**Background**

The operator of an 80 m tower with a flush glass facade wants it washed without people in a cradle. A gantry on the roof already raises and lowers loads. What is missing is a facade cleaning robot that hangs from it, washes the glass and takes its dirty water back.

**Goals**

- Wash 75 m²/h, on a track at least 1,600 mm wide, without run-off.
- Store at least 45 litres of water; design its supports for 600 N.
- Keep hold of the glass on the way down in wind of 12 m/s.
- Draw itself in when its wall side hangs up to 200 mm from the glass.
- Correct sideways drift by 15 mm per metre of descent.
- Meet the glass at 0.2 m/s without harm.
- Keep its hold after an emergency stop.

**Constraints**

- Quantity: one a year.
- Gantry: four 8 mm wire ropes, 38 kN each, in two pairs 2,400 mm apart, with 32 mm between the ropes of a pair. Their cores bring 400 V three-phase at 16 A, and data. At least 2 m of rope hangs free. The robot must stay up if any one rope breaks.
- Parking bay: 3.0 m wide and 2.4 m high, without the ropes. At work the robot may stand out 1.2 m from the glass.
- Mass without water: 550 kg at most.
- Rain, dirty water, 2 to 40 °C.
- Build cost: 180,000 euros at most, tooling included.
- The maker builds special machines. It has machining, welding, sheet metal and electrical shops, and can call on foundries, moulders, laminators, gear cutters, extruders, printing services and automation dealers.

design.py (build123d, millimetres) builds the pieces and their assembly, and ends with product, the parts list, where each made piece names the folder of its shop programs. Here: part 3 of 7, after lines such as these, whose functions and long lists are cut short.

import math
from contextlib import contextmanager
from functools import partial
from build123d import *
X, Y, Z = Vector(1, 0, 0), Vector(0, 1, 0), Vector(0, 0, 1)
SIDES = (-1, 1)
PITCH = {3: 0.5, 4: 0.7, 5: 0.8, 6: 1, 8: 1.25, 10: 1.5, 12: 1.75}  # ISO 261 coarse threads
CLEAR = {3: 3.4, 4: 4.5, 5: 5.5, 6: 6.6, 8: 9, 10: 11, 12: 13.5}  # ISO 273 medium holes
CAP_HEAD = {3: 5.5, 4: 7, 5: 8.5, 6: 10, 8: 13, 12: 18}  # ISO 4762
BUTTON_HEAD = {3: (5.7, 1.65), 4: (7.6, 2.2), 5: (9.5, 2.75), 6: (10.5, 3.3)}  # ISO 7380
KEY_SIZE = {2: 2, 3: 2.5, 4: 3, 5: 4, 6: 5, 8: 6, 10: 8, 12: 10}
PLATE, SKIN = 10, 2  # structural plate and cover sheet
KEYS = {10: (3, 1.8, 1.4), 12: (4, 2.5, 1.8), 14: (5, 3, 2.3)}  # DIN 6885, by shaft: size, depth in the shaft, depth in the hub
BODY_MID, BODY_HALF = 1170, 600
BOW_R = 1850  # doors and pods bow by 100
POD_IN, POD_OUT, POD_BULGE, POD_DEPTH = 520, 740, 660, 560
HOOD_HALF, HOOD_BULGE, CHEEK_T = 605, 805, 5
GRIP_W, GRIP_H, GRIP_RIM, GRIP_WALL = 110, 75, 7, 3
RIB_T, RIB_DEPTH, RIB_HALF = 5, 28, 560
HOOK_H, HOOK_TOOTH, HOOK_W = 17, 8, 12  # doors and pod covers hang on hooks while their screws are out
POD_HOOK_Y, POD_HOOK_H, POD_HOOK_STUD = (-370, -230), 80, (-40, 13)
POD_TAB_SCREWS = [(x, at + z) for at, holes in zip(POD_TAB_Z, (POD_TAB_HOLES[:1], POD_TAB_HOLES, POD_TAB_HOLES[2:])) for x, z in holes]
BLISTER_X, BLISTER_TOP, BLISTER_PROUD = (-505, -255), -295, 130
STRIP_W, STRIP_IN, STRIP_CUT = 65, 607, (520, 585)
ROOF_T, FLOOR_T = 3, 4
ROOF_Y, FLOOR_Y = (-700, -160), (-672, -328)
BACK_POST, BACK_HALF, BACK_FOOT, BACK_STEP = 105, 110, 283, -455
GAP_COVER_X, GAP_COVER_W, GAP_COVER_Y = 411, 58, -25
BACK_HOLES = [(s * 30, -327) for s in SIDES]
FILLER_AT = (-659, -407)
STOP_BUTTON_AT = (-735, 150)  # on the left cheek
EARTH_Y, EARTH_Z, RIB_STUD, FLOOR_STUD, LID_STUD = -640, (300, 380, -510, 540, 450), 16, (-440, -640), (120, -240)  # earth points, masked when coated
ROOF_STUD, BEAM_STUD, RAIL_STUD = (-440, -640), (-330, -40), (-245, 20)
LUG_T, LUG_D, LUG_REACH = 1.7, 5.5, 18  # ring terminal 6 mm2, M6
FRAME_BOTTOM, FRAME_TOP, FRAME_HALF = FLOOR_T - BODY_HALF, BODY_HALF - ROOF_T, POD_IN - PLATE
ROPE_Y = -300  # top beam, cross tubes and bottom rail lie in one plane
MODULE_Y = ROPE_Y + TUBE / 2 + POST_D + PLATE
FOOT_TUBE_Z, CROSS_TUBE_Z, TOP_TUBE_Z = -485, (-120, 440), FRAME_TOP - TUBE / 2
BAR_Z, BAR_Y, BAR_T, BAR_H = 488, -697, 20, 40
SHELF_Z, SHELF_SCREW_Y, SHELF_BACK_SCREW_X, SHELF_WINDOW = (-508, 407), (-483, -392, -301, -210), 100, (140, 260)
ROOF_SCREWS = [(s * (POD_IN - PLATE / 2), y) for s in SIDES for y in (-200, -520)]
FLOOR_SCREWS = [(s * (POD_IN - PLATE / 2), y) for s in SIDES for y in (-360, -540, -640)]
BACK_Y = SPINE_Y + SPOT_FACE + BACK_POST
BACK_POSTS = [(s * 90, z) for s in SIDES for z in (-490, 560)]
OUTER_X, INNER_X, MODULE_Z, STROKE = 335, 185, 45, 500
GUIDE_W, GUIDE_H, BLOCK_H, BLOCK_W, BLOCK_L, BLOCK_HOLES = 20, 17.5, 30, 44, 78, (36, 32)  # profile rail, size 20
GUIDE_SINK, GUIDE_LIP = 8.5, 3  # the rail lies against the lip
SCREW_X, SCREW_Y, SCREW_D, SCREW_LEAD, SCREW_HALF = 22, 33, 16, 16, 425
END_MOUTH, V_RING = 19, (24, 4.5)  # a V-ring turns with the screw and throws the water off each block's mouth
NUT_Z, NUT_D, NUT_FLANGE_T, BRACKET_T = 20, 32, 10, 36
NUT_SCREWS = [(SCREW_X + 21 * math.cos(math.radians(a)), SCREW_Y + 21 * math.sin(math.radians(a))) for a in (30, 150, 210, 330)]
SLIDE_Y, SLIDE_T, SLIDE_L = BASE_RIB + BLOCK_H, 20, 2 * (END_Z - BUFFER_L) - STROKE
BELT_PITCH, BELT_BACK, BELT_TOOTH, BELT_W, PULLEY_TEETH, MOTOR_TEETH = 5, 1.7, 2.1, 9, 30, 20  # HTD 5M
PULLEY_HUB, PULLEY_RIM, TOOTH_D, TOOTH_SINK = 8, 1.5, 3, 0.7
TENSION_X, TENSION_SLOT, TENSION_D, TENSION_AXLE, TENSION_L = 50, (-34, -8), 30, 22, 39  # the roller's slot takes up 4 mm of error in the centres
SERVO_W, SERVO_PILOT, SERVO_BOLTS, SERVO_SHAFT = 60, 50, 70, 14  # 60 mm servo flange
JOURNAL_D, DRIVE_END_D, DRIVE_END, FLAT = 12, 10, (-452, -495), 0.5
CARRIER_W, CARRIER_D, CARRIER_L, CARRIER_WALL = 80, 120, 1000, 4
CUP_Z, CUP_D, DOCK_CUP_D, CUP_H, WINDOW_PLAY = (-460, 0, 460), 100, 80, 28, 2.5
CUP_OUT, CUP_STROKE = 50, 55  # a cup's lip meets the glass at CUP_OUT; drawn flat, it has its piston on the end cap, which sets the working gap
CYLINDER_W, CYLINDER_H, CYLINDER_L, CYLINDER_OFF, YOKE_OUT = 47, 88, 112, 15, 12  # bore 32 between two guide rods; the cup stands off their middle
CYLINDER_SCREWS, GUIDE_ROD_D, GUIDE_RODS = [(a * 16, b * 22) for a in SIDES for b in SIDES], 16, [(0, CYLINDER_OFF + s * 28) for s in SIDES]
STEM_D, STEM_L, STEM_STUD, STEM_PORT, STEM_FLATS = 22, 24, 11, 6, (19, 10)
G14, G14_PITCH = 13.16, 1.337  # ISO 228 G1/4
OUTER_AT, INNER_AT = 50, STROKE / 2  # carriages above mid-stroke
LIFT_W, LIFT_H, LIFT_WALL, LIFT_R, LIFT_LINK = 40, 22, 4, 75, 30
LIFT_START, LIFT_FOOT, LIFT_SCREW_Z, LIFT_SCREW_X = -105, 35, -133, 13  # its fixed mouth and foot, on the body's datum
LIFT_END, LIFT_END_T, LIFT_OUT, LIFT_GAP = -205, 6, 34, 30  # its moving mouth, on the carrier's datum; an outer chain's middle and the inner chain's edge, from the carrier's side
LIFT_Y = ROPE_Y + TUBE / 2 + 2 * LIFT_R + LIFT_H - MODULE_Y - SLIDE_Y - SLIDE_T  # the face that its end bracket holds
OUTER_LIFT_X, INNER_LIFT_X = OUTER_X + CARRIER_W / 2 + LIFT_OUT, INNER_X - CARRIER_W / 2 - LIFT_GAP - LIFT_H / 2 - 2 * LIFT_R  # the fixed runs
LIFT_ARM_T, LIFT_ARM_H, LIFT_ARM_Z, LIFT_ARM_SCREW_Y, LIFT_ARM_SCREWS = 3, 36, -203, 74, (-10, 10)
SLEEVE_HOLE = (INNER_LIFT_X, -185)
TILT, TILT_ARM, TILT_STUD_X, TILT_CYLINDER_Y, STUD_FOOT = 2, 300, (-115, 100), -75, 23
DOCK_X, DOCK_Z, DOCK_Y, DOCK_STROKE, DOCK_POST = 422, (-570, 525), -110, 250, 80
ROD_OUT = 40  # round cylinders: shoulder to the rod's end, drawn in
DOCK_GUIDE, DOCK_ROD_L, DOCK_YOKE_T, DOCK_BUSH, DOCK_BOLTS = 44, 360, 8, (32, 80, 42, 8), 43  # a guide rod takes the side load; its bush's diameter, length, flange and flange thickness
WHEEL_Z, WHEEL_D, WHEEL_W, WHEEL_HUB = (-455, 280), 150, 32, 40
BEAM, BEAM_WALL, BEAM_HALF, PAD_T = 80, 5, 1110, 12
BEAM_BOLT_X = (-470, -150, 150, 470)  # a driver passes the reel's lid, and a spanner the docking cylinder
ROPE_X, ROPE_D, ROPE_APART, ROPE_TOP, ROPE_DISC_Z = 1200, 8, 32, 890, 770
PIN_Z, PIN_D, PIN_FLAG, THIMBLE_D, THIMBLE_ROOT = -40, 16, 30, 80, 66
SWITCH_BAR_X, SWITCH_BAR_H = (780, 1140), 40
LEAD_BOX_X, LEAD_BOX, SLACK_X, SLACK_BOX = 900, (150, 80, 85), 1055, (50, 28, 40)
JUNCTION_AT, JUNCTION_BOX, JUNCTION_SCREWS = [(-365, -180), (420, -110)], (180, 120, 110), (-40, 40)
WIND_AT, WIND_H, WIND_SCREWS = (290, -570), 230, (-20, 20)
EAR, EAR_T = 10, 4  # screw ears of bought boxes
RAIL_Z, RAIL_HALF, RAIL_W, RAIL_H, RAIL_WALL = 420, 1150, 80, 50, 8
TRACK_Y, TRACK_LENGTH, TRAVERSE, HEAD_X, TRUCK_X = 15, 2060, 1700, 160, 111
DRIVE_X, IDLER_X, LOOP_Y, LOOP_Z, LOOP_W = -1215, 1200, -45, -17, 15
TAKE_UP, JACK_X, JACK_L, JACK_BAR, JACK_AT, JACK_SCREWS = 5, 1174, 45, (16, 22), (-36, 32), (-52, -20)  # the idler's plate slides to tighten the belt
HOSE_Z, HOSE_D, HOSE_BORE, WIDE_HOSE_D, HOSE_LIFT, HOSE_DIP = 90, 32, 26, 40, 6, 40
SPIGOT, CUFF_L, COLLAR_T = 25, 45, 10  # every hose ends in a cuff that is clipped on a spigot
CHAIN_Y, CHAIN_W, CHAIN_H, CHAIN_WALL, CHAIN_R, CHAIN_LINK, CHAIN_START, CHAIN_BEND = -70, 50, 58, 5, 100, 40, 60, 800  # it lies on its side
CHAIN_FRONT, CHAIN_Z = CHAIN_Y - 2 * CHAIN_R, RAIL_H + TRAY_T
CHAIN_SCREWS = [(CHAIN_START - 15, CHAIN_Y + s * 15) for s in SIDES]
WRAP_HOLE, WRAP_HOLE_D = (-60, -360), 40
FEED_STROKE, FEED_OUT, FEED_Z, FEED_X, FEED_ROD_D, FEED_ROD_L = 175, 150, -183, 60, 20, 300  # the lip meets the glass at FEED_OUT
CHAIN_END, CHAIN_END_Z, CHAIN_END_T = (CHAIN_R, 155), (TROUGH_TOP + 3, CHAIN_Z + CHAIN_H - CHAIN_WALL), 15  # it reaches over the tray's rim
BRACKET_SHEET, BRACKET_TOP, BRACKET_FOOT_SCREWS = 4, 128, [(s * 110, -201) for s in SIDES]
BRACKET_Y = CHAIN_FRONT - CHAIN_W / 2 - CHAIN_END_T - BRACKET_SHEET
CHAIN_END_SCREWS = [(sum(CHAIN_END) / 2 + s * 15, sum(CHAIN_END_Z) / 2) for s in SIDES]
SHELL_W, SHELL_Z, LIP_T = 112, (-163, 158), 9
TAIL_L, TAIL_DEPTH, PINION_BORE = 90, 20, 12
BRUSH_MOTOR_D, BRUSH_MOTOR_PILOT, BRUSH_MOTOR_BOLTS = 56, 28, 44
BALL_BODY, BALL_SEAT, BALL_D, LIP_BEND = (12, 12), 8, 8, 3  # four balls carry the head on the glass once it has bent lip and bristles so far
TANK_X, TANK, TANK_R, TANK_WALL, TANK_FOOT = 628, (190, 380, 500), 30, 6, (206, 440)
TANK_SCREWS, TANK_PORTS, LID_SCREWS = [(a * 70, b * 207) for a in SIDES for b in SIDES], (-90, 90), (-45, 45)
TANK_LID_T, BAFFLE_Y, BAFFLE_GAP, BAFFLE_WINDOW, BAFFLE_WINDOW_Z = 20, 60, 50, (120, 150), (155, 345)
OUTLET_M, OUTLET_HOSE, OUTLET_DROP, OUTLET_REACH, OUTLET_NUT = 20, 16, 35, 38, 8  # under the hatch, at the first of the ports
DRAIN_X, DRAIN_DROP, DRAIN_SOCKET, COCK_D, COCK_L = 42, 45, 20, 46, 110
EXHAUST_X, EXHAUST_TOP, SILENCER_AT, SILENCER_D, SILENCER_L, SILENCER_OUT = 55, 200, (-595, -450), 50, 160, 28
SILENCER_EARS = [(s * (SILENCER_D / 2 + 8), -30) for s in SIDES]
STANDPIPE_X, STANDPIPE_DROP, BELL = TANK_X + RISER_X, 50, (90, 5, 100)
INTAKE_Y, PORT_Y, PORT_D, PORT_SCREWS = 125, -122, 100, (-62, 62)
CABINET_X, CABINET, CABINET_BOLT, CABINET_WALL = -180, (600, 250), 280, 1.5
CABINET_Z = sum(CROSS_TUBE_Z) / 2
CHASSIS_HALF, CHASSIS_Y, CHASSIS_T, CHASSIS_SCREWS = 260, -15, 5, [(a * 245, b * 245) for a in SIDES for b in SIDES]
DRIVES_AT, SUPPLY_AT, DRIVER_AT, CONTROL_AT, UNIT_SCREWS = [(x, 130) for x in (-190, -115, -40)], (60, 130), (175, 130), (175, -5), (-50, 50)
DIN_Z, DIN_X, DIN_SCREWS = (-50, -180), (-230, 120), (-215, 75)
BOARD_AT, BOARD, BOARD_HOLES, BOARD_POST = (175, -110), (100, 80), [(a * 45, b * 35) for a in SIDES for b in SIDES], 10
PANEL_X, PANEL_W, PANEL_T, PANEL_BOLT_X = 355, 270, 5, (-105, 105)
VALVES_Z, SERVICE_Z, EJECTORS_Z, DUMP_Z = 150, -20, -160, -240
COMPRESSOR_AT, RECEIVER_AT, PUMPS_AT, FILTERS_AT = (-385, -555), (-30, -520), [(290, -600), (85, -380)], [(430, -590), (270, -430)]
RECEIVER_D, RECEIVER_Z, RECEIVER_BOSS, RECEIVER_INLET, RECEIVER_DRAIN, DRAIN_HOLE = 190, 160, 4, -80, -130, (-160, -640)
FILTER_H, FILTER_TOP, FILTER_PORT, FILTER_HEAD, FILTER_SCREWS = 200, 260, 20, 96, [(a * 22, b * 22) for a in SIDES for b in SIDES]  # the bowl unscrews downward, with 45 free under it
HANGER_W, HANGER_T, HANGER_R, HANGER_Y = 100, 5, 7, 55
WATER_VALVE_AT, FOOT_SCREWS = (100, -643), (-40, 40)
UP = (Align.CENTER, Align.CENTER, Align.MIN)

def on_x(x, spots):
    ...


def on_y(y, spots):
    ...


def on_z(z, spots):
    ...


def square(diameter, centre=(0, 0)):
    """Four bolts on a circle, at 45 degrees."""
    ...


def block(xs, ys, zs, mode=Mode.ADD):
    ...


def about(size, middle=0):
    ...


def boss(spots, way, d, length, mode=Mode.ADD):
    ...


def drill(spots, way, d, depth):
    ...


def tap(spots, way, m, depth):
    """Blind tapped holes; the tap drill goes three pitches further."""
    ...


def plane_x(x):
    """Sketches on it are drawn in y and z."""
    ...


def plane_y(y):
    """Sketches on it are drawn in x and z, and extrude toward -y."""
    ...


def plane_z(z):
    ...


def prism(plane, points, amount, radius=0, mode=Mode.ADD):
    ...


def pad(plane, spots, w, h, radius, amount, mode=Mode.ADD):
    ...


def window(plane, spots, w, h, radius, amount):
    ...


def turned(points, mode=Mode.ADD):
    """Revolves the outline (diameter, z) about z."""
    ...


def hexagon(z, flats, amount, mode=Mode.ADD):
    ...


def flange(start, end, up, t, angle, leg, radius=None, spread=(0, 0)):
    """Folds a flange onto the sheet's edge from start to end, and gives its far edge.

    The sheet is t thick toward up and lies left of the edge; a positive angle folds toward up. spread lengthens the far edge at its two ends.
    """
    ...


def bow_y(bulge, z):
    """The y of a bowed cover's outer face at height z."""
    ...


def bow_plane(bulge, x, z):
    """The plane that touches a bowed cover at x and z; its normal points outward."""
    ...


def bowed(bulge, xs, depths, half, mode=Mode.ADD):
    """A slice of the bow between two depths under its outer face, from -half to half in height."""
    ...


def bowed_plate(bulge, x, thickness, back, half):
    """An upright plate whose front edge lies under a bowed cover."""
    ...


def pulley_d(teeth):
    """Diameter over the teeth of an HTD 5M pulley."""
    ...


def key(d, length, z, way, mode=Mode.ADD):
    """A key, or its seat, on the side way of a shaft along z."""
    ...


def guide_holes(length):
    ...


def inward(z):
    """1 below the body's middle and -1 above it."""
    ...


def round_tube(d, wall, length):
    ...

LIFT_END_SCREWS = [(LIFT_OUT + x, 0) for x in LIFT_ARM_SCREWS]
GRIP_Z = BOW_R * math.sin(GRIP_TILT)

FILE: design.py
def make_door_rib():
    """Its hook lies over the upper front bar, and the tooth's slope draws the door in."""
    top, rear = BAR_Z + BAR_H / 2, HOOD_BULGE + BAR_Y + BAR_T + 0.5
    root = bow_y(0, top) + RIB_DEPTH - 4
    with BuildPart() as rib:
        bowed(0, about(RIB_T), (SKIN, SKIN + RIB_DEPTH), RIB_HALF)
        prism(plane_x(-RIB_T / 2), [(root, top), (rear, top), (rear + HOOK_TOOTH / 2, top - HOOK_TOOTH), (rear + HOOK_W, top - HOOK_TOOTH), (rear + HOOK_W, top + HOOK_H), (root, top + HOOK_H)], RIB_T)
        drill([(-RIB_T / 2, bow_y(0, EARTH_Z[0]) + RIB_STUD, EARTH_Z[0])], X, CLEAR[6], RIB_T)
    return rib.part


def make_blister():
    low, high = [Vector(0, bow_y(HOOD_BULGE, z) - BLISTER_PROUD, z) for z in (-BODY_HALF, BLISTER_TOP)]
    rise = (high - low).normalized()
    up, lean, half = Vector(0, rise.Z, -rise.Y), math.degrees(math.atan2(-rise.Y, rise.Z)), (BLISTER_X[1] - BLISTER_X[0]) / 2 - 2 * SKIN
    setbacks = [2 * SKIN * math.tan(math.radians(90 + s * lean) / 2) for s in SIDES]
    a, b = low + rise * setbacks[0], high - rise * setbacks[1]
    leg = BLISTER_PROUD + 5
    shear = leg * math.tan(math.radians(lean))
    with BuildPart() as blister:
        extrude(Face(Wire.make_polygon([a - X * half, a + X * half, b + X * half, b - X * half])), SKIN, dir=up)
        flange(b + X * half - rise, a + X * half + rise, up, SKIN, 90, leg, spread=(-shear, shear))
        flange(a - X * half + rise, b - X * half - rise, up, SKIN, 90, leg, spread=(shear, -shear))
        bowed(HOOD_BULGE, about(4 * half), (0, 60), BODY_HALF + 50, Mode.SUBTRACT)
        flange(a + X * (half - 1), a - X * (half - 1), up, SKIN, 90 - lean, BLISTER_PROUD - setbacks[0] - 0.7)
        flange(b - X * (half - 1), b + X * (half - 1), up, SKIN, 90 + lean, BLISTER_PROUD - setbacks[1])
    return blister.part


def make_grip():
    """The upper grip; its origin is where its screw meets the front bar."""
    face = bow_plane(HOOD_BULGE, 0, GRIP_Z)
    face = Plane(face.origin - Vector(0, BAR_Y, BAR_Z), face.x_dir, face.z_dir)
    w, h = GRIP_W - 2 * GRIP_RIM, GRIP_H - 2 * GRIP_RIM
    with BuildPart() as grip:
        pad(face, [(0, 0)], GRIP_W, GRIP_H, 8, GRIP_WALL)
        pad(face, [(0, 0)], w, h, 5, -70)
        window(face.offset(GRIP_WALL), [(0, 0)], w - 2 * GRIP_WALL, h - 2 * GRIP_WALL, 3, -80)
        pad(face.offset(-20), [(0, 0)], w, h, 5, -50)
        window(face, [(0, 0)], 24, 40, 8, -45)
        block(about(24), (-4, 0), about(44))
        block(about(GRIP_W), (0, 80), about(200), Mode.SUBTRACT)
        drill([(0, 0, 0)], -Y, CLEAR[6], 4)
    return grip.part

def hood_cheek():
    bowed_plate(HOOD_BULGE, -CHEEK_T / 2, CHEEK_T, -POD_DEPTH - 3, BODY_HALF - 1)
    drill([(-CHEEK_T / 2, BAR_Y + BAR_T / 2, s * BAR_Z + z) for s in SIDES for z in about(BAR_H / 2)], X, CLEAR[5], CHEEK_T)
    drill(on_x(-CHEEK_T / 2, [FILLER_AT]), X, 22.5, CHEEK_T)


def make_hood_cheek():
    with BuildPart() as cheek:
        hood_cheek()
    return cheek.part


def make_left_hood_cheek():
    with BuildPart() as cheek:
        hood_cheek()
        drill(on_x(-CHEEK_T / 2, [STOP_BUTTON_AT]), X, 22.5, CHEEK_T)
    return cheek.part


def pod_cover():
    """The right pod's cover; its outer face lies on x = 0."""
    bend, half = 2 * SKIN, BODY_HALF - 2 * SKIN
    leg, front = POD_OUT - POD_IN - SKIN - bend, 5 - POD_DEPTH
    bowed_plate(POD_BULGE, -SKIN, SKIN, -bend, half)
    flange((0, -bend, half - 1), (0, -bend, 1 - half), -X, SKIN, 90, leg)
    flange((0, front, half), (0, -bend - 1, half), -X, SKIN, 90, leg)
    flange((0, -bend - 1, -half), (0, front, -half), -X, SKIN, 90, leg)
    window(plane_z(-BODY_HALF), [(POD_IN - POD_OUT, ROPE_Y)], 2 * (TANK_X + DRAIN_X - POD_IN + 25), 50, 20, SKIN)  # for the drain cock, and the riser or the overflow
    drill([(0, y, z) for y in SHELF_SCREW_Y for z in SHELF_Z], -X, CLEAR[5], SKIN)
    drill([(POD_IN - POD_OUT + SHELF_BACK_SCREW_X, 0, z) for z in SHELF_Z], -Y, CLEAR[5], SKIN)
    drill([(POD_IN - POD_OUT + x, 0, z) for x, z in POD_TAB_SCREWS], -Y, CLEAR[4], SKIN)


def make_right_pod_cover():
    with BuildPart() as cover:
        pod_cover()
    return cover.part


def make_left_pod_cover():
    with BuildPart() as cover:
        pod_cover()
        mirror(about=Plane.YZ, mode=Mode.REPLACE)
    return cover.part


def make_pod_hook():
    """It lies on the upper shelf, with its tooth in the shelf's window. Its origin is on the cover's outer face."""
    edge, tooth = TANK_X + SHELF_WINDOW[0] / 2 - POD_OUT - 0.5, HOOK_TOOTH - 2
    with BuildPart() as hook:
        prism(plane_y(RIB_T / 2), [(-SKIN, 0), (edge, 0), (edge - 2, -tooth), (edge - HOOK_W, -tooth), (edge - HOOK_W, HOOK_H + HOOK_TOOTH), (-20, POD_HOOK_H), (-SKIN, POD_HOOK_H)], RIB_T)
        drill(on_y(RIB_T / 2, [POD_HOOK_STUD]), -Y, CLEAR[6], RIB_T)
    return hook.part


def make_pod_strip():
    inner = STRIP_IN - POD_OUT
    with BuildPart() as strip:
        bowed(POD_BULGE, (inner, 0), (0, SKIN), BODY_HALF)
        for distance in (BOW_R + 50, BOW_R - 150):  # the air gap beside the hood, cut square to the sheet
            near, far = [distance * math.tan(math.asin(z / BOW_R)) for z in STRIP_CUT]
            with BuildSketch(plane_y(BOW_R - POD_BULGE - distance)):
                Polygon((-STRIP_W, -near), (-STRIP_W, near), (inner - 1, far), (inner - 1, -far), align=None)
        loft(ruled=True, mode=Mode.SUBTRACT)
    return strip.part


ROOF_CABLE_HOLES = [(JUNCTION_AT[0][0], JUNCTION_AT[0][1] + ROPE_Y), WIND_AT]


def make_roof():
    (front, back), wide, step = ROOF_Y, HOOD_HALF - CHEEK_T - 1, -POD_DEPTH - 3
    with BuildPart() as roof:
        prism(plane_z(0), [(-wide, front), (wide, front), (wide, step), (POD_IN, step), (POD_IN, back), (-POD_IN, back), (-POD_IN, step), (-wide, step)], ROOF_T, 3)
        window(plane_z(0), [(x, ROPE_Y) for x in BEAM_BOLT_X], 70, 60, 6, ROOF_T)
        drill(on_z(0, ROOF_SCREWS + [(WIND_AT[0] + x, WIND_AT[1]) for x in WIND_SCREWS]), Z, CLEAR[5], ROOF_T)
        drill(on_z(0, ROOF_CABLE_HOLES[:1]), Z, 40, ROOF_T)
        drill(on_z(0, ROOF_CABLE_HOLES[1:]), Z, 12, ROOF_T)
        drill(on_z(0, [ROOF_STUD]), Z, CLEAR[6], ROOF_T)
    return roof.part


FLOOR_UNIT_SCREWS = [(x + d, y) for x, y in (COMPRESSOR_AT, RECEIVER_AT, *PUMPS_AT, WATER_VALVE_AT) for d in FOOT_SCREWS]
HANGER_SCREWS = [(x + d, y) for x, y in FILTERS_AT for d in FOOT_SCREWS]


def make_floor():
    bend = FLOOR_T + 5
    front, back = FLOOR_Y[0] + bend, FLOOR_Y[1] - bend
    with BuildPart() as floor:
        block(about(2 * POD_IN + 3), (front, back), (0, FLOOR_T))
        flange((8 - FRAME_HALF, front, 0), (FRAME_HALF - 8, front, 0), Z, FLOOR_T, 90, 35, radius=5)
        flange((DOCK_X - 30, back, 0), (30 - DOCK_X, back, 0), Z, FLOOR_T, 90, 35, radius=5)
        drill(on_z(0, FLOOR_SCREWS), Z, CLEAR[5], FLOOR_T)
        drill(on_z(0, FLOOR_UNIT_SCREWS + HANGER_SCREWS + [FLOOR_STUD]), Z, CLEAR[6], FLOOR_T)
        drill(on_z(0, [DRAIN_HOLE]), Z, 12, FLOOR_T)
    return floor.part


def make_back_panel():
    with BuildPart() as panel:
        half = [(BACK_FOOT, -BODY_HALF), (BACK_FOOT, BACK_STEP), (BACK_HALF, BACK_STEP), (BACK_HALF, FRAME_TOP - 1)]
        prism(plane_y(SKIN), half + [(-x, z) for x, z in reversed(half)], SKIN, 3)
        drill(on_y(0, BACK_POSTS), Y, CLEAR[6], SKIN)
        drill(on_y(0, BACK_HOLES), Y, CLEAR[6], SKIN)
        drill([(INNER_LIFT_X + x, 0, LIFT_START + z) for x, z in LIFT_SCREWS], Y, CLEAR[5], SKIN)
        drill(on_y(0, [SLEEVE_HOLE]), Y, WRAP_HOLE_D, SKIN)
    return panel.part


GAP_COVER_SCREWS = [z + inward(z) * DOCK_POST for z in DOCK_Z]


def make_gap_cover():
    half, (low, high) = GAP_COVER_W / 2 - 2 * SKIN, [z + inward(z) * (DOCK_POST - 14) for z in DOCK_Z]
    with BuildPart() as cover:
        block((-half, half), (0, SKIN), (low, high))
        flange((half, SKIN, low), (half, SKIN, high), -Y, SKIN, 90, 20)
        flange((-half, SKIN, high), (-half, SKIN, low), -Y, SKIN, 90, 20)
        drill([(0, 0, z) for z in GAP_COVER_SCREWS], Y, CLEAR[6], SKIN)
    return cover.part


# Plant

def make_tank_wall():
    """Floor and lid stand out round it, for hot-gas fillet welds."""
    w, d, h = TANK
    with BuildPart() as wall:
        pad(plane_z(0), [(0, 0)], w, d, TANK_R, h)
        window(plane_z(0), [(0, 0)], w - 2 * TANK_WALL, d - 2 * TANK_WALL, TANK_R - TANK_WALL, h)
        block(about(0.5), (0, d), (0, h), Mode.SUBTRACT)  # welded seam
    return wall.part


def make_tank_floor():
    with BuildPart() as floor:
        pad(plane_z(0), [(0, 0)], *TANK_FOOT, 15, PLATE)
        drill([(x, 0, 0) for x in (-STANDPIPE_X, DRAIN_X)], Z, HOSE_D + 0.2, PLATE)
        for y, m in zip(TANK_PORTS, (OUTLET_M, 12)):
            drill([(0, y, 0)], Z, m + 0.5, PLATE)
        drill(on_z(0, TANK_SCREWS), Z, 8, PLATE)
    return floor.part


TANK_LID_SCREWS = [(0, INTAKE_Y + y) for y in LID_SCREWS] + [(x, PORT_Y) for x in PORT_SCREWS]


def make_tank_lid():
    with BuildPart() as lid:
        pad(plane_z(0), [(0, 0)], TANK[0] + 8, TANK[1] + 8, TANK_R + 4, TANK_LID_T)
        drill([(0, INTAKE_Y, 0)], Z, 60, TANK_LID_T)
        drill([(0, PORT_Y, 0)], Z, PORT_D, TANK_LID_T)
        tap(on_z(TANK_LID_T, TANK_LID_SCREWS), -Z, 5, 13)
    return lid.part


def make_tank_baffle():
    """It props the walls against the turbine's suction; an arm or a spray lance passes its windows."""
    with BuildPart() as baffle:
        block(about(TANK[0] - 2 * TANK_WALL), about(TANK_WALL), (BAFFLE_GAP, TANK[2] - BAFFLE_GAP))
        window(plane_y(TANK_WALL / 2), [(0, z) for z in BAFFLE_WINDOW_Z], *BAFFLE_WINDOW, 25, TANK_WALL)
    return baffle.part


def make_drain_pipe():
    """It is welded in flush with the floor of the middle cell, where the dirt drops."""
    with BuildPart() as pipe:
        round_tube(HOSE_D, (HOSE_D - HOSE_BORE) / 2, DRAIN_DROP + PLATE)
    return pipe.part


def make_filter_bracket():
    t, r, half = HANGER_T, HANGER_R, HANGER_W / 2
    low, high = t + r, FILTER_TOP - r
    with BuildPart() as bracket:
        block(about(HANGER_W), (HANGER_Y, HANGER_Y + t), (low, high))
        flange((-half, HANGER_Y + t, low), (half, HANGER_Y + t, low), -Y, t, 90, HANGER_Y - r + 20, radius=r)
        flange((half, HANGER_Y + t, high), (-half, HANGER_Y + t, high), -Y, t, 90, HANGER_Y - r + 35, radius=r)
        window(plane_y(HANGER_Y + t), [(0, (low + high) / 2)], 50, 170, 20, t)
        drill([(x, 0, 0) for x in FOOT_SCREWS], Z, CLEAR[6], t)
        drill(on_z(FILTER_TOP, FILTER_SCREWS), Z, CLEAR[5], t)
    return bracket.part


def make_standpipe():
    with BuildPart() as pipe:
        round_tube(HOSE_D, (HOSE_D - HOSE_BORE) / 2, STANDPIPE_DROP + TANK[2] - 50)
    return pipe.part


def make_tank_bell():
    """It turns the standpipe's jet down. The water falls out, and the air rises slowly to the intake beyond the baffle."""
    with BuildPart() as bell:
        round_tube(*BELL)
    return bell.part


CHASSIS_UNIT_SCREWS = [(x, z + d) for x, z in (*DRIVES_AT, SUPPLY_AT, DRIVER_AT, CONTROL_AT) for d in UNIT_SCREWS]
BOARD_POSTS = [(BOARD_AT[0] + x, BOARD_AT[1] + z) for x, z in BOARD_HOLES]


def make_chassis():
    with BuildPart() as plate:
        pad(plane_y(0), [(0, 0)], 2 * CHASSIS_HALF, 2 * CHASSIS_HALF, 5, CHASSIS_T)
        drill(on_y(0, CHASSIS_SCREWS), -Y, CLEAR[6], CHASSIS_T)
        drill(on_y(0, CHASSIS_UNIT_SCREWS), -Y, CLEAR[5], CHASSIS_T)
        drill(on_y(0, [(x, z) for x in DIN_SCREWS for z in DIN_Z]), -Y, 4, CHASSIS_T)
        drill(on_y(0, BOARD_POSTS), -Y, 3, CHASSIS_T)
    return plate.part


PANEL_BOLTS = [(x, z - CABINET_Z) for x in PANEL_BOLT_X for z in CROSS_TUBE_Z]
PANEL_UNIT_SCREWS = [(x, z) for x in UNIT_SCREWS for z in (VALVES_Z, SERVICE_Z, EJECTORS_Z, DUMP_Z)]


def make_air_panel():
    with BuildPart() as panel:
        pad(plane_y(0), [(0, 0)], PANEL_W, CABINET[0] + 10, 8, PANEL_T)
        drill(on_y(0, PANEL_BOLTS), -Y, CLEAR[8], PANEL_T)
        drill(on_y(0, PANEL_UNIT_SCREWS), -Y, CLEAR[5], PANEL_T)
    return panel.part


def make_scanner_board():
    """It enables the one drift sensor that the controller addresses, and passes on its signal."""
    with BuildPart() as board:
        block(about(BOARD[0]), about(BOARD[1]), (0, 1.6))
        drill(on_z(0, BOARD_HOLES), Z, 3.2, 1.6)
    return board.part


# Bought: fasteners and bearings

def make_screw(m, length, button=False):
    lead = 0.75 * PITCH[m]
    d, h = BUTTON_HEAD[m] if button else (CAP_HEAD[m], m)
    with BuildPart() as screw:
        with BuildSketch(Plane.XZ):
            with BuildLine():
                rim, crown = ((d / 2, 0.15 * h), (0.2 * d, h)) if button else ((d / 2, 0.9 * h), (d / 2 - 0.08 * h, h))
                Polyline(crown, (0, h), (0, -length), (m / 2 - lead, -length), (m / 2, lead - length), (m / 2, 0), (d / 2, 0), rim)
                SagittaArc(rim, crown, -0.15 * h) if button else Line(rim, crown)
            make_face()
        revolve(axis=Axis.Z)
        hexagon(h, KEY_SIZE[m - 1 if button else m], -0.55 * h, Mode.SUBTRACT)
    return screw.part


def make_set_screw():
    with BuildPart() as screw:
        turned([(0, -6), (3.1, -6), (4, -5.5), (4, 0), (0, 0)])
        hexagon(0, 2, -2, Mode.SUBTRACT)
    return screw.part


def make_jack_screw():
    with BuildPart() as screw:
        turned([(0, -JACK_L), (4.5, -JACK_L), (6, 0.75 - JACK_L), (6, 0), (0, 0)])
        hexagon(0, 10, 4)
    return screw.part


def make_shoulder_screw(d, length, m, stud):
    with BuildPart() as screw:
        turned([(0, -stud), (m - 2, -stud), (m, 1 - stud), (m, -3), (m - 2, -3), (m - 2, 0), (d - 0.02, 0), (d - 0.02, length), (d + 6, length), (d + 6, length + d / 2 + 2), (0, length + d / 2 + 2)])
        hexagon(length + d / 2 + 2, d / 2, -4, Mode.SUBTRACT)
    return screw.part


def make_turned(*outline):
    """Washers, dowels, bushes, bearing rings and other round parts, from their outline."""
    with BuildPart() as part:
        turned(outline)
    return part.part


def make_ring(bore, d, width):
    return make_turned((bore, 0), (d, 0), (d, width), (bore, width))


def make_nut(m, flats, height, collar=0):
    with BuildPart() as nut:
        hexagon(0, flats, height)
        boss([(0, 0, 0)], Z, flats - 1, height + collar)
        drill([(0, 0, 0)], Z, m, height + collar)
    return nut.part


def make_earth_lug():
    with BuildPart() as lug:
        boss([(0, 0, 0)], Z, 10, LUG_T)
        block((0, LUG_REACH - 7), about(LUG_D - 1), (0, LUG_T))
        boss([(LUG_REACH, 0, LUG_D / 2 + 0.1)], -X, LUG_D, 8)
        drill([(0, 0, 0)], Z, 6.4, LUG_T)
    return lug.part


def make_circlip(groove, d):
    with BuildPart() as clip:
        boss([(0, 0, 0)], Z, d, 1)
        block(about(8), (0, d / 2 + 1.5), (0, 1))
        drill([(0, 0, 0)], Z, groove, 1)
        block(about(1.5), (0, d), (0, 1), Mode.SUBTRACT)
    return clip.part


def make_standoff(m, flats, length, stud):
    with BuildPart() as post:
        hexagon(0, flats, length)
        boss([(0, 0, 0)], -Z, m, stud)
        drill([(0, 0, length)], -Z, m, min(3 * m, length - 3))
    return post.part


def make_nozzle(m, stud, flats, d, length, bore):
    """Glands, push-in and hose fittings: a thread below z = 0, a hexagon and a round mouth."""
    with BuildPart() as fitting:
        boss([(0, 0, 0)], -Z, m, stud)
        hexagon(0, flats, 0.3 * length)
        boss([(0, 0, 0)], Z, d, length)
        drill([(0, 0, -stud)], Z, bore, stud + length)
    return fitting.part


# Bought: guides and drives

def guide_profile(play):
    half, waist = GUIDE_W / 2 + play, 7.3 + play
    side = [(half, 0), (half, 5), (waist, 7.5), (waist, 11), (half, 13.5), (half, GUIDE_H + play)]
    return side + [(-y, z) for y, z in reversed(side)]


def make_guide_rail(length):
    with BuildPart() as rail:
        prism(plane_x(-length / 2), guide_profile(0), length)
        drill([(x, 0, 0) for x in guide_holes(length)], Z, 6, GUIDE_H)
        drill([(x, 0, GUIDE_H) for x in guide_holes(length)], -Z, 9.5, GUIDE_SINK)
    return rail.part


BLOCK_TAPS = [(a * BLOCK_HOLES[0] / 2, b * BLOCK_HOLES[1] / 2, BLOCK_H) for a in SIDES for b in SIDES]


def make_guide_block():
    with BuildPart() as carriage:
        block(about(50.5), about(BLOCK_W), (4.6, BLOCK_H))
        block(about(BLOCK_L), about(BLOCK_W - 2), (4.6, BLOCK_H - 1))
        prism(plane_x(-BLOCK_L / 2), guide_profile(0.03), BLOCK_L, mode=Mode.SUBTRACT)
        drill(BLOCK_TAPS, -Z, 5, 7)
    return carriage.part


SCREW_KEY, BRUSH_KEY = (DRIVE_END_D, 36, sum(DRIVE_END) / 2, -Y), (PINION_BORE, 10, -20, X)
SERVO_END, TRAVERSE_END = 35, 42


def servo_key(length):
    return SERVO_SHAFT, 20, 12 - length, -Y


def make_key(*sizes):
    with BuildPart() as bar:
        key(*sizes)
    return bar.part


def make_ball_screw():
    (start, end), groove = DRIVE_END, SCREW_HALF + 8
    with BuildPart() as screw:
        turned([(0, end), (DRIVE_END_D - 1, end), (DRIVE_END_D, end + 0.5), (DRIVE_END_D, start), (JOURNAL_D, start), (JOURNAL_D, -SCREW_HALF), (SCREW_D, -SCREW_HALF), (SCREW_D, SCREW_HALF), (JOURNAL_D, SCREW_HALF),
                (JOURNAL_D, groove), (11.5, groove), (11.5, groove + 1.1), (JOURNAL_D, groove + 1.1), (JOURNAL_D, groove + 4), (0, groove + 4)])
        block(about(DRIVE_END_D), (DRIVE_END_D / 2 - FLAT, DRIVE_END_D), (end, start - 0.5), Mode.SUBTRACT)
        key(*SCREW_KEY, Mode.SUBTRACT)
    return screw.part


def make_ball_nut():
    with BuildPart() as nut:
        boss([(0, 0, 0)], -Z, 53, NUT_FLANGE_T)
        block(about(60), about(38), (-NUT_FLANGE_T, 0), Mode.INTERSECT)
        boss([(0, 0, 0)], Z, NUT_D, 28)
        drill([(0, 0, 28)], -Z, SCREW_D + 0.1, 28 + NUT_FLANGE_T)
        drill([(x - SCREW_X, y - SCREW_Y, 0) for x, y in NUT_SCREWS], -Z, CLEAR[4], NUT_FLANGE_T)
    return nut.part


def make_v_ring():
    """Its body is stretched onto the screw; its lip is drawn as it lies on the bearing block."""
    (d, width), bore = V_RING, SCREW_D - 0.5
    return make_turned((bore, 0), (d - 1, 0), (d, 2.5), (bore + 3, 2.5), (d, width - 0.6), (d, width), (d - 1, width), (bore, 3))


def pulley_rim(teeth, z, face):
    d = pulley_d(teeth)
    boss([(0, 0, z)], Z, d, face)
    with Locations((0, 0, z)), PolarLocations(d / 2 - TOOTH_SINK, teeth):
        Cylinder(TOOTH_D / 2, face, align=UP, mode=Mode.SUBTRACT)
    boss([(0, 0, z - PULLEY_RIM), (0, 0, z + face)], Z, d + 5, PULLEY_RIM)


def hub_d(teeth):
    return 33 if teeth == PULLEY_TEETH else 26


def make_pulley(teeth, bore, face, tracks):
    length = PULLEY_HUB + PULLEY_RIM + tracks * (face + PULLEY_RIM)
    with BuildPart() as pulley:
        boss([(0, 0, 0)], Z, hub_d(teeth), PULLEY_HUB)
        for k in range(tracks):
            pulley_rim(teeth, PULLEY_HUB + PULLEY_RIM + k * (face + PULLEY_RIM), face)
        drill([(0, 0, 0)], Z, bore, length)
        block(about(KEYS[bore][0]), (-bore / 2 - KEYS[bore][2], 0), (0, length), Mode.SUBTRACT)
        drill([(0, 0, PULLEY_HUB / 2)], Y, 4, 20)
    return pulley.part


def make_idler_pulley():
    """Its bearings are drawn as a plain bore"""
    with BuildPart() as pulley:
        boss([(0, 0, 0.1)], Z, 20, WHEEL_HUB - 0.2)
        pulley_rim(PULLEY_TEETH, RAIL_WALL - LOOP_Z - LOOP_W / 2 - 1, LOOP_W + 2)
        drill([(0, 0, 0)], Z, 12.03, WHEEL_HUB)
    return pulley.part


def make_belt(teeth, centres, width, roller):
    """The belt's back, from a wheel at the origin to one along x, and under a roller at that spot; its teeth are left off"""
    with BuildPart() as belt:
        with BuildSketch(plane_z(-width / 2)):
            for back, mode in ((BELT_BACK, Mode.ADD), (0, Mode.SUBTRACT)):
                wheels = [(X * x, pulley_d(n) / 2 + back) for x, n in zip((0, centres), teeth)]
                if roller:
                    wheels.insert(1, (Vector(roller), back - BELT_BACK - TENSION_D / 2))
                runs = []
                for (a, ra), (b, rb) in zip(wheels, wheels[1:] + wheels[:1]):
                    out = (b - a).normalized().rotate(Axis.Z, -math.degrees(math.acos((ra - rb) / (b - a).length)))
                    runs.append((a + out * ra, b + out * rb))
                with BuildLine():
                    for (centre, r), before, after in zip(wheels, runs[-1:] + runs, runs):
                        apex = (before[1] - before[0]).normalized() - (after[1] - after[0]).normalized()
                        ThreePointArc(before[1], centre + apex.normalized() * abs(r), after[0])
                        Line(*after)
                make_face(mode=mode)
        extrude(amount=width)
    return belt.part


def make_tension_sleeve():
    with BuildPart() as sleeve:
        turned([(0, 0), (TENSION_AXLE + 4, 0), (TENSION_AXLE + 4, 9), (TENSION_AXLE, 9), (TENSION_AXLE, TENSION_L - 4), (0, TENSION_L - 4)])
        hexagon(TENSION_L - 4, 24, 4)
        drill([(0, 0, 0)], Z, CLEAR[8], TENSION_L)
    return sleeve.part


def make_tension_roller():
    """Its bearings are drawn as a plain bore"""
    with BuildPart() as roller:
        boss([(0, 0, 9.05)], Z, TENSION_D, TENSION_L - 13.1)
        drill([(0, 0, 0)], Z, TENSION_AXLE + 0.06, TENSION_L)
    return roller.part


def rotor_room(d):
    """A bought unit's bore, in which its shaft turns and is held along its axis."""
    drill([(0, 0, -10)], Z, d + 0.06, 50)
    drill([(0, 0, 19.95)], Z, d + 8.1, 20.1)


def rotor(d, length):
    turned([(0, -length), (d - 1, -length), (d, 0.5 - length), (d, 20), (d + 8, 20), (d + 8, 40), (0, 40)])


def make_servo(length, pilot, bolts, plug):
    with BuildPart() as case:
        pad(plane_z(0), [(0, 0)], SERVO_W, SERVO_W, 4, 12)
        pad(plane_z(0), [(0, 0)], SERVO_W - 1, SERVO_W - 1, 12, length)
        block((0, SERVO_W / 2 + 12), about(22), about(26, plug))
        boss([(0, 0, 0)], -Z, pilot, 3)
        drill(on_z(0, square(bolts)), Z, 5, 12)
        rotor_room(SERVO_SHAFT)
    return case.part


def make_servo_shaft(length):
    with BuildPart() as shaft:
        rotor(SERVO_SHAFT, length)
        block(about(SERVO_SHAFT), (SERVO_SHAFT / 2 - FLAT, SERVO_SHAFT), (-length, -6), Mode.SUBTRACT)
        key(*servo_key(length), Mode.SUBTRACT)
    return shaft.part


BRUSH_MOTOR_L = 130


def make_brush_motor():
    with BuildPart() as case:
        turned([(0, -3), (BRUSH_MOTOR_PILOT, -3), (BRUSH_MOTOR_PILOT, 0), (BRUSH_MOTOR_D, 0), (BRUSH_MOTOR_D, 50), (BRUSH_MOTOR_D - 3, 52), (BRUSH_MOTOR_D - 3, BRUSH_MOTOR_L), (0, BRUSH_MOTOR_L)])
        drill(on_z(0, square(BRUSH_MOTOR_BOLTS)), Z, 5, 10)
        rotor_room(PINION_BORE)
    return case.part


def make_brush_motor_shaft():
    with BuildPart() as shaft:
        rotor(PINION_BORE, 27)
        key(*BRUSH_KEY, Mode.SUBTRACT)
    return shaft.part


def make_wheel():
    """Its bearings are drawn as a plain bore"""
    with BuildPart() as wheel:
        boss([(0, 0, (WHEEL_HUB - WHEEL_W) / 2)], Z, WHEEL_D, WHEEL_W)
        fillet(wheel.edges().filter_by(GeomType.CIRCLE), 10)
        drill([(0, 0, 0), (0, 0, WHEEL_HUB - 14)], Z, WHEEL_D - 46, 14)
        boss([(0, 0, 0.1)], Z, 30, WHEEL_HUB - 0.2)
        with PolarLocations(34, 6):
            Cylinder(10, WHEEL_HUB, align=UP, mode=Mode.SUBTRACT)
        drill([(0, 0, 0)], Z, 12.03, WHEEL_HUB)
    return wheel.part


def make_drag_chain():
    """Its front run rolls with the carriage; the links are drawn as they lie, in one rigid piece"""
    runs = ((CHAIN_Y, CHAIN_START), (CHAIN_FRONT, HEAD_X + CHAIN_END[0]))
    links = [(x, y) for y, first in runs for x in range(CHAIN_BEND - CHAIN_LINK // 2, first + 70, -CHAIN_LINK)]
    pivot = Axis((CHAIN_BEND, CHAIN_Y - CHAIN_R, 0), -Z)
    with BuildPart() as chain:
        for wall, mode in ((0, Mode.ADD), (CHAIN_WALL, Mode.SUBTRACT)):
            for y, first in runs:
                block((first, CHAIN_BEND), about(CHAIN_W - 2 * wall, y), (wall, CHAIN_H - wall), mode)
            with BuildSketch(plane_x(CHAIN_BEND)) as section, Locations((CHAIN_Y, CHAIN_H / 2)):
                Rectangle(CHAIN_W - 2 * wall, CHAIN_H - 2 * wall)
            revolve(section.sketch, pivot, 180, mode=mode)
        with Locations(*on_z(CHAIN_H / 2, links)):
            Box(CHAIN_LINK / 2, CHAIN_W, CHAIN_H - 2 * CHAIN_WALL, mode=Mode.SUBTRACT)
        with Locations(pivot.position + Z * CHAIN_H / 2), PolarLocations(CHAIN_R, 7, -77, 180):
            Box(CHAIN_W + 4, CHAIN_LINK / 2, CHAIN_H - 2 * CHAIN_WALL, mode=Mode.SUBTRACT)
        drill(on_z(CHAIN_H, links), -Z, 14, 2)
        block((CHAIN_START - 30, CHAIN_START), about(CHAIN_W, CHAIN_Y), (0, CHAIN_WALL))
        drill(on_z(0, CHAIN_SCREWS), Z, 5, CHAIN_WALL)
    return chain.part


CHAIN_END_Y = BRACKET_Y + BRACKET_SHEET


def make_chain_end():
    """The end bracket on the chain's last link."""
    with BuildPart() as end:
        pad(plane_y(CHAIN_END_Y + CHAIN_END_T), [(sum(CHAIN_END) / 2, sum(CHAIN_END_Z) / 2)], CHAIN_END[1] - CHAIN_END[0], CHAIN_END_Z[1] - CHAIN_END_Z[0], 4, CHAIN_END_T)
        drill(on_y(CHAIN_END_Y, CHAIN_END_SCREWS), Y, 5, CHAIN_END_T)
    return end.part


def lift_bend(at):
    """How far the middle of a standing chain's bend lies over its fixed mouth, with the slide at the height at."""
    return (MODULE_Z + LIFT_END + STROKE / 2 - LIFT_START) + LIFT_LINK * 2 + (at - STROKE / 2) / 2


def lift_chain(at):
    """Its fixed mouth is the origin, and its moving run stands along y. The links are drawn as they stand, in one rigid piece"""
    bend = lift_bend(at)
    runs, pivot = ((0, 0), (2 * LIFT_R, MODULE_Z + at + LIFT_END - LIFT_START)), Axis((0, LIFT_R, bend), -X)
    links = [(0, y, z) for y, first in runs for z in range(round(bend) - LIFT_LINK // 2, round(first) + LIFT_LINK, -LIFT_LINK)]
    for wall, mode in ((0, Mode.ADD), (LIFT_WALL, Mode.SUBTRACT)):
        for y, first in runs:
            block(about(LIFT_W - 2 * wall), about(LIFT_H - 2 * wall, y), (first, bend), mode)
        with BuildSketch(plane_z(bend)) as section:
            Rectangle(LIFT_W - 2 * wall, LIFT_H - 2 * wall)
        revolve(section.sketch, pivot, 180, mode=mode)
    with Locations(*links):
        Box(LIFT_W - 2 * LIFT_WALL, LIFT_H, LIFT_LINK / 2, mode=Mode.SUBTRACT)
    with Locations(plane_x(0).location * Pos(LIFT_R, bend)), PolarLocations(LIFT_R, 7, 13, 180):
        Box(LIFT_H + 4, LIFT_LINK / 2, LIFT_W - 2 * LIFT_WALL, mode=Mode.SUBTRACT)


LIFT_SCREWS = [(s * LIFT_SCREW_X, LIFT_SCREW_Z - LIFT_START) for s in SIDES]
INNER_LIFT_Y = MODULE_Y + SLIDE_Y + SLIDE_T + LIFT_Y - LIFT_W / 2
INNER_LIFT_FOOT = INNER_LIFT_Y - BACK_Y - SKIN


def make_outer_chain():
    with BuildPart() as chain:
        lift_chain(OUTER_AT)
        block(about(LIFT_W), (-LIFT_H / 2, LIFT_WALL - LIFT_H / 2), (-LIFT_FOOT, 0))
        drill(on_y(-LIFT_H / 2, LIFT_SCREWS), Y, CLEAR[5], LIFT_WALL)
    return chain.part


def make_inner_chain():
    """Its foot is at its side."""
    with BuildPart() as chain:
        lift_chain(INNER_AT)
        block((LIFT_W / 2, INNER_LIFT_FOOT), about(LIFT_W), about(2 * LIFT_FOOT))
        drill(on_x(INNER_LIFT_FOOT, LIFT_SCREWS), -X, 5, INNER_LIFT_FOOT - LIFT_W / 2)
    return chain.part


def make_carrier_chain_end():
    """The end bracket on a standing chain's last link."""
    with BuildPart() as end:
        pad(plane_y(LIFT_Y + LIFT_END_T), [(LIFT_OUT, 0)], LIFT_W, LIFT_ARM_H, 3, LIFT_END_T)
        drill(on_y(LIFT_Y, LIFT_END_SCREWS), Y, 4, LIFT_END_T)
    return end.part


# Bought: pneumatics and water

def piston_room(z, bore, stroke, rod):
    """A cylinder's bore and gland; its piston is 12 thick and stands at z when it is drawn in."""
    drill([(0, 0, z)], Z, bore + 0.06, stroke + 12)
    drill([(0, 0, z)], Z, rod + 0.06, stroke + 100)


def piston(z, bore, rod, end):
    turned([(0, z), (bore, z), (bore, z + 12), (rod, z + 12), (rod, end), (0, end)])


PISTON_Z = 18


def make_cup_cylinder():
    with BuildPart() as barrel:
        pad(plane_z(0), [(0, CYLINDER_OFF)], CYLINDER_W, CYLINDER_H, 6, CYLINDER_L)
        with Locations((0, CYLINDER_OFF, 0)):
            piston_room(PISTON_Z, 32, CUP_STROKE, 12)
        drill(on_z(CYLINDER_L, GUIDE_RODS), -Z, GUIDE_ROD_D + 0.06, CYLINDER_L)
        drill(on_z(0, CYLINDER_SCREWS), Z, 6, 15)
    return barrel.part

def make_cup_piston():
    face = CYLINDER_L + YOKE_OUT
    with BuildPart() as rod:
        boss([(0, CYLINDER_OFF, PISTON_Z)], Z, 32, 12)
        boss([(0, CYLINDER_OFF, face)], -Z, 12, face - PISTON_Z)
        pad(plane_z(face), [(0, CYLINDER_OFF)], CYLINDER_W - 4, CYLINDER_H - 4, 6, 1 - YOKE_OUT)
        boss(on_z(face, GUIDE_RODS), -Z, GUIDE_ROD_D, face - 2)
        drill([(0, 0, face)], -Z, 8, STEM_STUD + 0.5)
    return rod.part


def make_docking_bush():
    """Its flange lies on z = 0."""
    d, length, square_flange, t = DOCK_BUSH
    with BuildPart() as bush:
        pad(plane_z(0), [(0, 0)], square_flange, square_flange, 4, t)
        boss([(0, 0, t)], -Z, d, length)
        drill([(0, 0, t)], -Z, FEED_ROD_D + 0.06, length)
        drill(on_z(0, square(DOCK_BOLTS)), Z, CLEAR[5], t)
    return bush.part


def make_round_cylinder(bore, stroke, rod, nose):
    """ISO 6432 pattern; the shoulder behind its threaded nose lies on z = 0."""
    tail = -stroke - 70
    with BuildPart() as barrel:
        turned([(0, tail), (bore + 6, tail), (bore + 6, tail + 25), (bore + 2, tail + 26), (bore + 2, -26), (bore + 6, -25), (bore + 6, 0), (nose, 0), (nose, 22), (0, 22)])
        piston_room(tail + 28, bore, stroke, rod)
    return barrel.part


def make_round_piston(bore, stroke, rod, m):
    with BuildPart() as part:
        piston(-stroke - 42, bore, rod, ROD_OUT)
        drill([(0, 0, ROD_OUT)], -Z, m, 18)
    return part.part


TILT_STROKE, TILT_EYES = 2 * TILT_ARM * math.sin(math.radians(TILT)), TILT_STUD_X[1] - TILT_STUD_X[0]


def eye(z):
    boss([(0, -6.9, z)], Y, 24, 13.8)
    drill([(0, -7, z)], Y, 10.02, 14)


def make_tilt_cylinder():
    """Two pistons in line give it three positions; only the rod's is drawn"""
    with BuildPart() as barrel:
        turned([(0, 20), (38, 20), (38, 45), (34, 46), (34, 134), (38, 135), (38, 160), (20, 160), (20, 170), (0, 170)])
        block(about(16), about(13.8), (0, 20))
        eye(0)
        piston_room(110, 32, TILT_STROKE + 0.6, 12)
    return barrel.part


def make_tilt_piston():
    with BuildPart() as rod:
        piston(110.3 + TILT_STROKE / 2, 32, 12, TILT_EYES - 6)
        eye(TILT_EYES)
    return rod.part


def make_cup_rubber(d):
    with BuildPart() as cup:
        with BuildSketch(Plane.XZ):
            with BuildLine():
                Polyline((d / 2, CUP_H), (d / 2, CUP_H - 1.5), (26, 15), (22, 8), (10, 8), (10, 18), (20, 18))
                SagittaArc((20, 18), (d / 2, CUP_H), -1.5)
            make_face()
        revolve(axis=Axis.Z)
    return cup.part


def make_cup_fitting():
    with BuildPart() as fitting:
        turned([(6, -9), (G14 - 1.5, -9), (G14, -8), (G14, 0), (17, 0), (17, 8), (20, 8), (20, 18), (30, 18), (30, 19.5), (6, 19.5)])
        hexagon(0, 19, 8)
        drill([(0, 0, 0)], Z, 6, 8)
    return fitting.part


def make_unit(size, m, taps, ribs=0):
    """A box that is screwed on from behind; its front is parted into its slices or fins."""
    w, d, h = size
    with BuildPart() as unit:
        pad(plane_z(0), [(0, 0)], w, d, 4, h)
        for k in range(1, ribs):
            block(about(2, w * (k / ribs - 0.5)), about(d), (0.6 * h, h), Mode.SUBTRACT)
        drill(on_z(0, taps), Z, m, 15)
    return unit.part


def foot(w, d):
    pad(plane_z(0), [(0, 0)], w, d, 6, 20)
    drill([(x, 0, 0) for x in FOOT_SCREWS], Z, 6, 15)


INTAKE_Z = -385 - FRAME_BOTTOM


def make_compressor():
    with BuildPart() as unit:
        foot(180, 120)
        boss([(-115, 0, 82)], X, 130, 230)
        for x in (-65, 65):
            pad(plane_z(100), [(x, 0)], 60, 60, 10, 130)
            for z in range(160, 220, 15):
                pad(plane_z(z), [(x, 0)], 84, 84, 10, 5)
        block(about(130), about(30), about(30, INTAKE_Z))
        boss([(0, 0, INTAKE_Z)], -Y, 25, 130)
        boss([(0, -130, INTAKE_Z)], -Y, 100, 140)
    return unit.part


RECEIVER_PORTS = [((x, 0, RECEIVER_Z + s * (RECEIVER_D / 2 + RECEIVER_BOSS)), Z * s) for x, s in ((RECEIVER_INLET, 1), (RECEIVER_DRAIN, -1))]


def make_receiver():
    with BuildPart() as tank:
        boss([(-200, 0, RECEIVER_Z)], X, RECEIVER_D, 400)
        fillet(tank.edges().filter_by(GeomType.CIRCLE), 55)
        block(about(100), about(60), (20, RECEIVER_Z - RECEIVER_D / 2 + 20))
        foot(200, 100)
        for spot, out in RECEIVER_PORTS:
            boss([spot], -out, 24, 10)
            drill([spot], -out, G14, 12)
    return tank.part


def port_valve(height):
    """A valve's body, with its G1/4 stud below z = 0."""
    boss([(0, 0, 0)], -Z, G14, 9)
    hexagon(0, 22, 10)
    boss([(0, 0, 0)], Z, 20, height)


def make_unloader_valve():
    with BuildPart() as valve:
        port_valve(42)
        boss([(0, 0, 27)], -X, 16, 20)
        boss([(0, 0, 42)], Z, 12, 8)
    return valve.part


def make_drain_valve():
    with BuildPart() as valve:
        port_valve(24)
        pad(plane_z(16), [(0, 0)], 30, 36, 4, 28)
    return valve.part


def make_pump():
    with BuildPart() as pump:
        foot(120, 80)
        boss([(-85, 0, 56)], X, 78, 115)
        pad(plane_x(30), [(0, 60)], 90, 84, 14, 55)
    return pump.part


def make_filter():
    """It hangs by its head, whose top lies on z = 0."""
    with BuildPart() as housing:
        turned([(0, -FILTER_H), (70, -FILTER_H), (84, 20 - FILTER_H), (84, -2 * FILTER_PORT), (FILTER_HEAD, -2 * FILTER_PORT), (FILTER_HEAD, 0), (0, 0)])
        drill(on_z(0, FILTER_SCREWS), -Z, 5, 12)
    return housing.part


def make_water_valve():
    with BuildPart() as valve:
        foot(100, 36)
        block(about(60), about(30), (20, 46))
        boss([(0, 0, 46)], Z, 32, 40)
    return valve.part


def make_cuff(hose):
    """Its first length lies on a spigot, the rest on a hose or pipe of that diameter; the two ridges are its clips."""
    d, grip = hose + 8, HOSE_D - 0.2
    clips = [corner for z in (6, CUFF_L - 15) for corner in ((d, z), (d + 2, z), (d + 2, z + 9), (d, z + 9))]
    return make_turned((grip, 0), (d, 0), *clips, (d, CUFF_L), (hose - 0.2, CUFF_L), *([(hose - 0.2, SPIGOT), (grip, SPIGOT)] if hose > HOSE_D else []))


def make_ball_unit():
    """Its ball is drawn fast"""
    with BuildPart() as unit:
        boss([(0, 0, -BALL_SEAT)], Z, *BALL_BODY)
        with Locations((0, 0, LIP_T - LIP_BEND - BALL_D / 2)):
            Sphere(BALL_D / 2)
    return unit.part


def make_carrier_plug():
    w, d = CARRIER_W - 2 * CARRIER_WALL + 0.04, CARRIER_D - 2 * CARRIER_WALL + 0.04
    with BuildPart() as plug:
        pad(plane_z(0), [(0, 0)], CARRIER_W, CARRIER_D, 2, 3)
        pad(plane_z(0), [(0, 0)], w, d, 4, -10)
        window(plane_z(0), [(0, 0)], w - 4, d - 4, 2, -10)
    return plug.part


def tank_flange():
    pad(plane_z(0), [(0, 0)], 76, 110, 14, EAR_T)
    drill([(0, y, 0) for y in LID_SCREWS], Z, CLEAR[5], EAR_T)


def make_turbine():
    with BuildPart() as blower:
        tank_flange()
        boss([(0, 0, 0)], Z, 66, 40)
        boss([(0, -36, 100)], Y, 160, 72)
        boss([(0, -36, 100)], -Y, 90, 4)
        boss([(EXHAUST_X, 0, 100)], Z, 40, EXHAUST_TOP - SPIGOT - 100)
        boss([(EXHAUST_X, 0, EXHAUST_TOP)], -Z, HOSE_D, SPIGOT)
        drill([(EXHAUST_X, 0, EXHAUST_TOP)], -Z, HOSE_BORE, 50)
        drill([(0, 0, 0)], Z, 56, 30)
    return blower.part


def make_silencer():
    """Its spigot stands on z = 0, and its foot toward x. Its baffles are left off"""
    d, end = SILENCER_D, -SILENCER_L
    with BuildPart() as can:
        turned([(HOSE_BORE, SPIGOT), (HOSE_D, SPIGOT), (HOSE_D, 0), (d, -6), (d, end + 40), (HOSE_D, end + 25), (HOSE_D, end), (HOSE_BORE, end), (HOSE_BORE, end + 26), (d - 6, end + 41), (d - 6, -8), (HOSE_BORE, -2)])
        pad(plane_x(SILENCER_OUT - EAR_T), [(0, SILENCER_EARS[0][1])], d + 32, 30, 5, EAR_T)
        drill(on_x(SILENCER_OUT, SILENCER_EARS), -X, CLEAR[5], EAR_T)
    return can.part


def make_outlet_elbow():
    """Its spigot points along -y."""
    with BuildPart() as elbow:
        boss([(0, 0, 0)], Z, OUTLET_M, 30)
        hexagon(0, 30, -8)
        boss([(0, 0, 0)], -Z, 20, OUTLET_DROP + 10)
        boss([(0, 0, -OUTLET_DROP)], -Y, OUTLET_HOSE, OUTLET_REACH)
        drill([(0, 0, 30)], -Z, 12, 30 + OUTLET_DROP + 6)
        drill([(0, 0, -OUTLET_DROP)], -Y, 12, OUTLET_REACH)
    return elbow.part


def make_strainer():
    """It draws above its plain skirt, clear of the sludge."""
    with BuildPart() as basket:
        turned([(OUTLET_M, 0), (40, 0), (40, 78), (36, 82), (0, 82), (0, 80), (37, 78), (37, 12), (OUTLET_M, 12)])
        with Locations((0, 0, 53)), PolarLocations(19, 12):
            Box(6, 4, 42, mode=Mode.SUBTRACT)
    return basket.part


def make_drain_cock():
    """Its socket's mouth lies on z = 0. Ball and lever are drawn fast"""
    with BuildPart() as cock:
        turned([(HOSE_D, 0), (COCK_D - 4, 0), (COCK_D - 4, -24), (COCK_D, -24), (COCK_D, 22 - COCK_L), (HOSE_D, 22 - COCK_L), (HOSE_D, -COCK_L), (HOSE_BORE, -COCK_L), (HOSE_BORE, -DRAIN_SOCKET), (HOSE_D, -DRAIN_SOCKET)])
        boss([(0, -COCK_D / 2 + 2, 30 - COCK_L)], -Y, 12, 14)
        pad(plane_y(-COCK_D / 2 - 8), [(0, 30 - COCK_L)], 46, 12, 5, 6)
    return cock.part


def make_breather():
    with BuildPart() as cap:
        tank_flange()
        turned([(56, 0), (64, 0), (64, 20), (76, 20), (76, 40), (70, 46), (0, 46), (0, 36), (56, 36)])
    return cap.part


def make_tank_hatch():
    with BuildPart() as hatch:
        turned([(PORT_D, 0), (PORT_D + 40, 0), (PORT_D + 40, EAR_T), (PORT_D + 10, EAR_T), (PORT_D + 10, 16), (0, 16), (0, 12), (PORT_D, 12)])
        block(about(80), about(8), (16, 24))
        drill([(x, 0, 0) for x in PORT_SCREWS], Z, CLEAR[5], EAR_T)
    return hatch.part


# Bought: ropes, sensors and controls

ROPE_EYE, FERRULE_Z = THIMBLE_ROOT / 2 + ROPE_D / 2, (130, 190)
SLACK_ROLLER = 16
SLACK_TIP = Vector(ROPE_X - (ROPE_D + SLACK_ROLLER) / 2 - SLACK_X, 0, PIN_Z + FERRULE_Z[1] + 15 - SWITCH_BAR_H)  # each leans on one taut rope
PIN_GRIP, PIN_STUD, PIN_HEAD = BEAM + 2 * PLATE - 1, 22, 20


def make_rope():
    """The last metre of a rope, with its swaged eye; the origin is the eye's middle."""
    lean = math.asin((ROPE_EYE - ROPE_D / 2 - 0.2) / FERRULE_Z[0])
    tangent = [(s * ROPE_EYE * math.cos(lean), ROPE_EYE * math.sin(lean)) for s in SIDES]
    tips = [(x - s * FERRULE_Z[0] * math.sin(lean), z + FERRULE_Z[0] * math.cos(lean)) for s, (x, z) in zip(SIDES, tangent)]
    with BuildPart() as rope:
        with BuildLine(Plane.XZ) as path:
            Line(tips[0], tangent[0])
            ThreePointArc(tangent[0], (0, -ROPE_EYE), tangent[1])
            Line(tangent[1], tips[1])
        with BuildSketch(Plane(path.wire() @ 0, z_dir=path.wire() % 0)):
            Circle(ROPE_D / 2)
        sweep(path=path.wire())
        pad(plane_z(FERRULE_Z[0] - 10), [(0, 0)], 28, 16, 7.9, FERRULE_Z[1] - FERRULE_Z[0])
        boss([(0, 0, FERRULE_Z[0])], Z, ROPE_D, ROPE_TOP - PIN_Z - FERRULE_Z[0])
    return rope.part


def make_rope_disc():
    with BuildPart() as disc:
        turned([(0, -25), (50, -25), (54, -4), (150, 0), (150, 8), (0, 8)])
        drill([(0, s * ROPE_APART / 2, -25) for s in SIDES], Z, ROPE_D, 33)
    return disc.part


def make_load_pin():
    """Gauges inside it measure the ropes' pull; its flag keeps them in line with it."""
    with BuildPart() as pin:
        turned([(0, -PIN_HEAD), (23, -PIN_HEAD), (25, 1 - PIN_HEAD), (25, 0), (PIN_D, 0), (PIN_D, PIN_GRIP), (9.4, PIN_GRIP), (9.4, PIN_GRIP + 3), (12, PIN_GRIP + 3), (12, PIN_GRIP + PIN_STUD - 1), (10, PIN_GRIP + PIN_STUD), (0, PIN_GRIP + PIN_STUD)])
        pad(plane_z(0), [(PIN_FLAG / 2 + 4, 0)], PIN_FLAG + 8, 16, 4, -3)
        drill([(PIN_FLAG, 0, 0)], -Z, CLEAR[5], 3)
    return pin.part
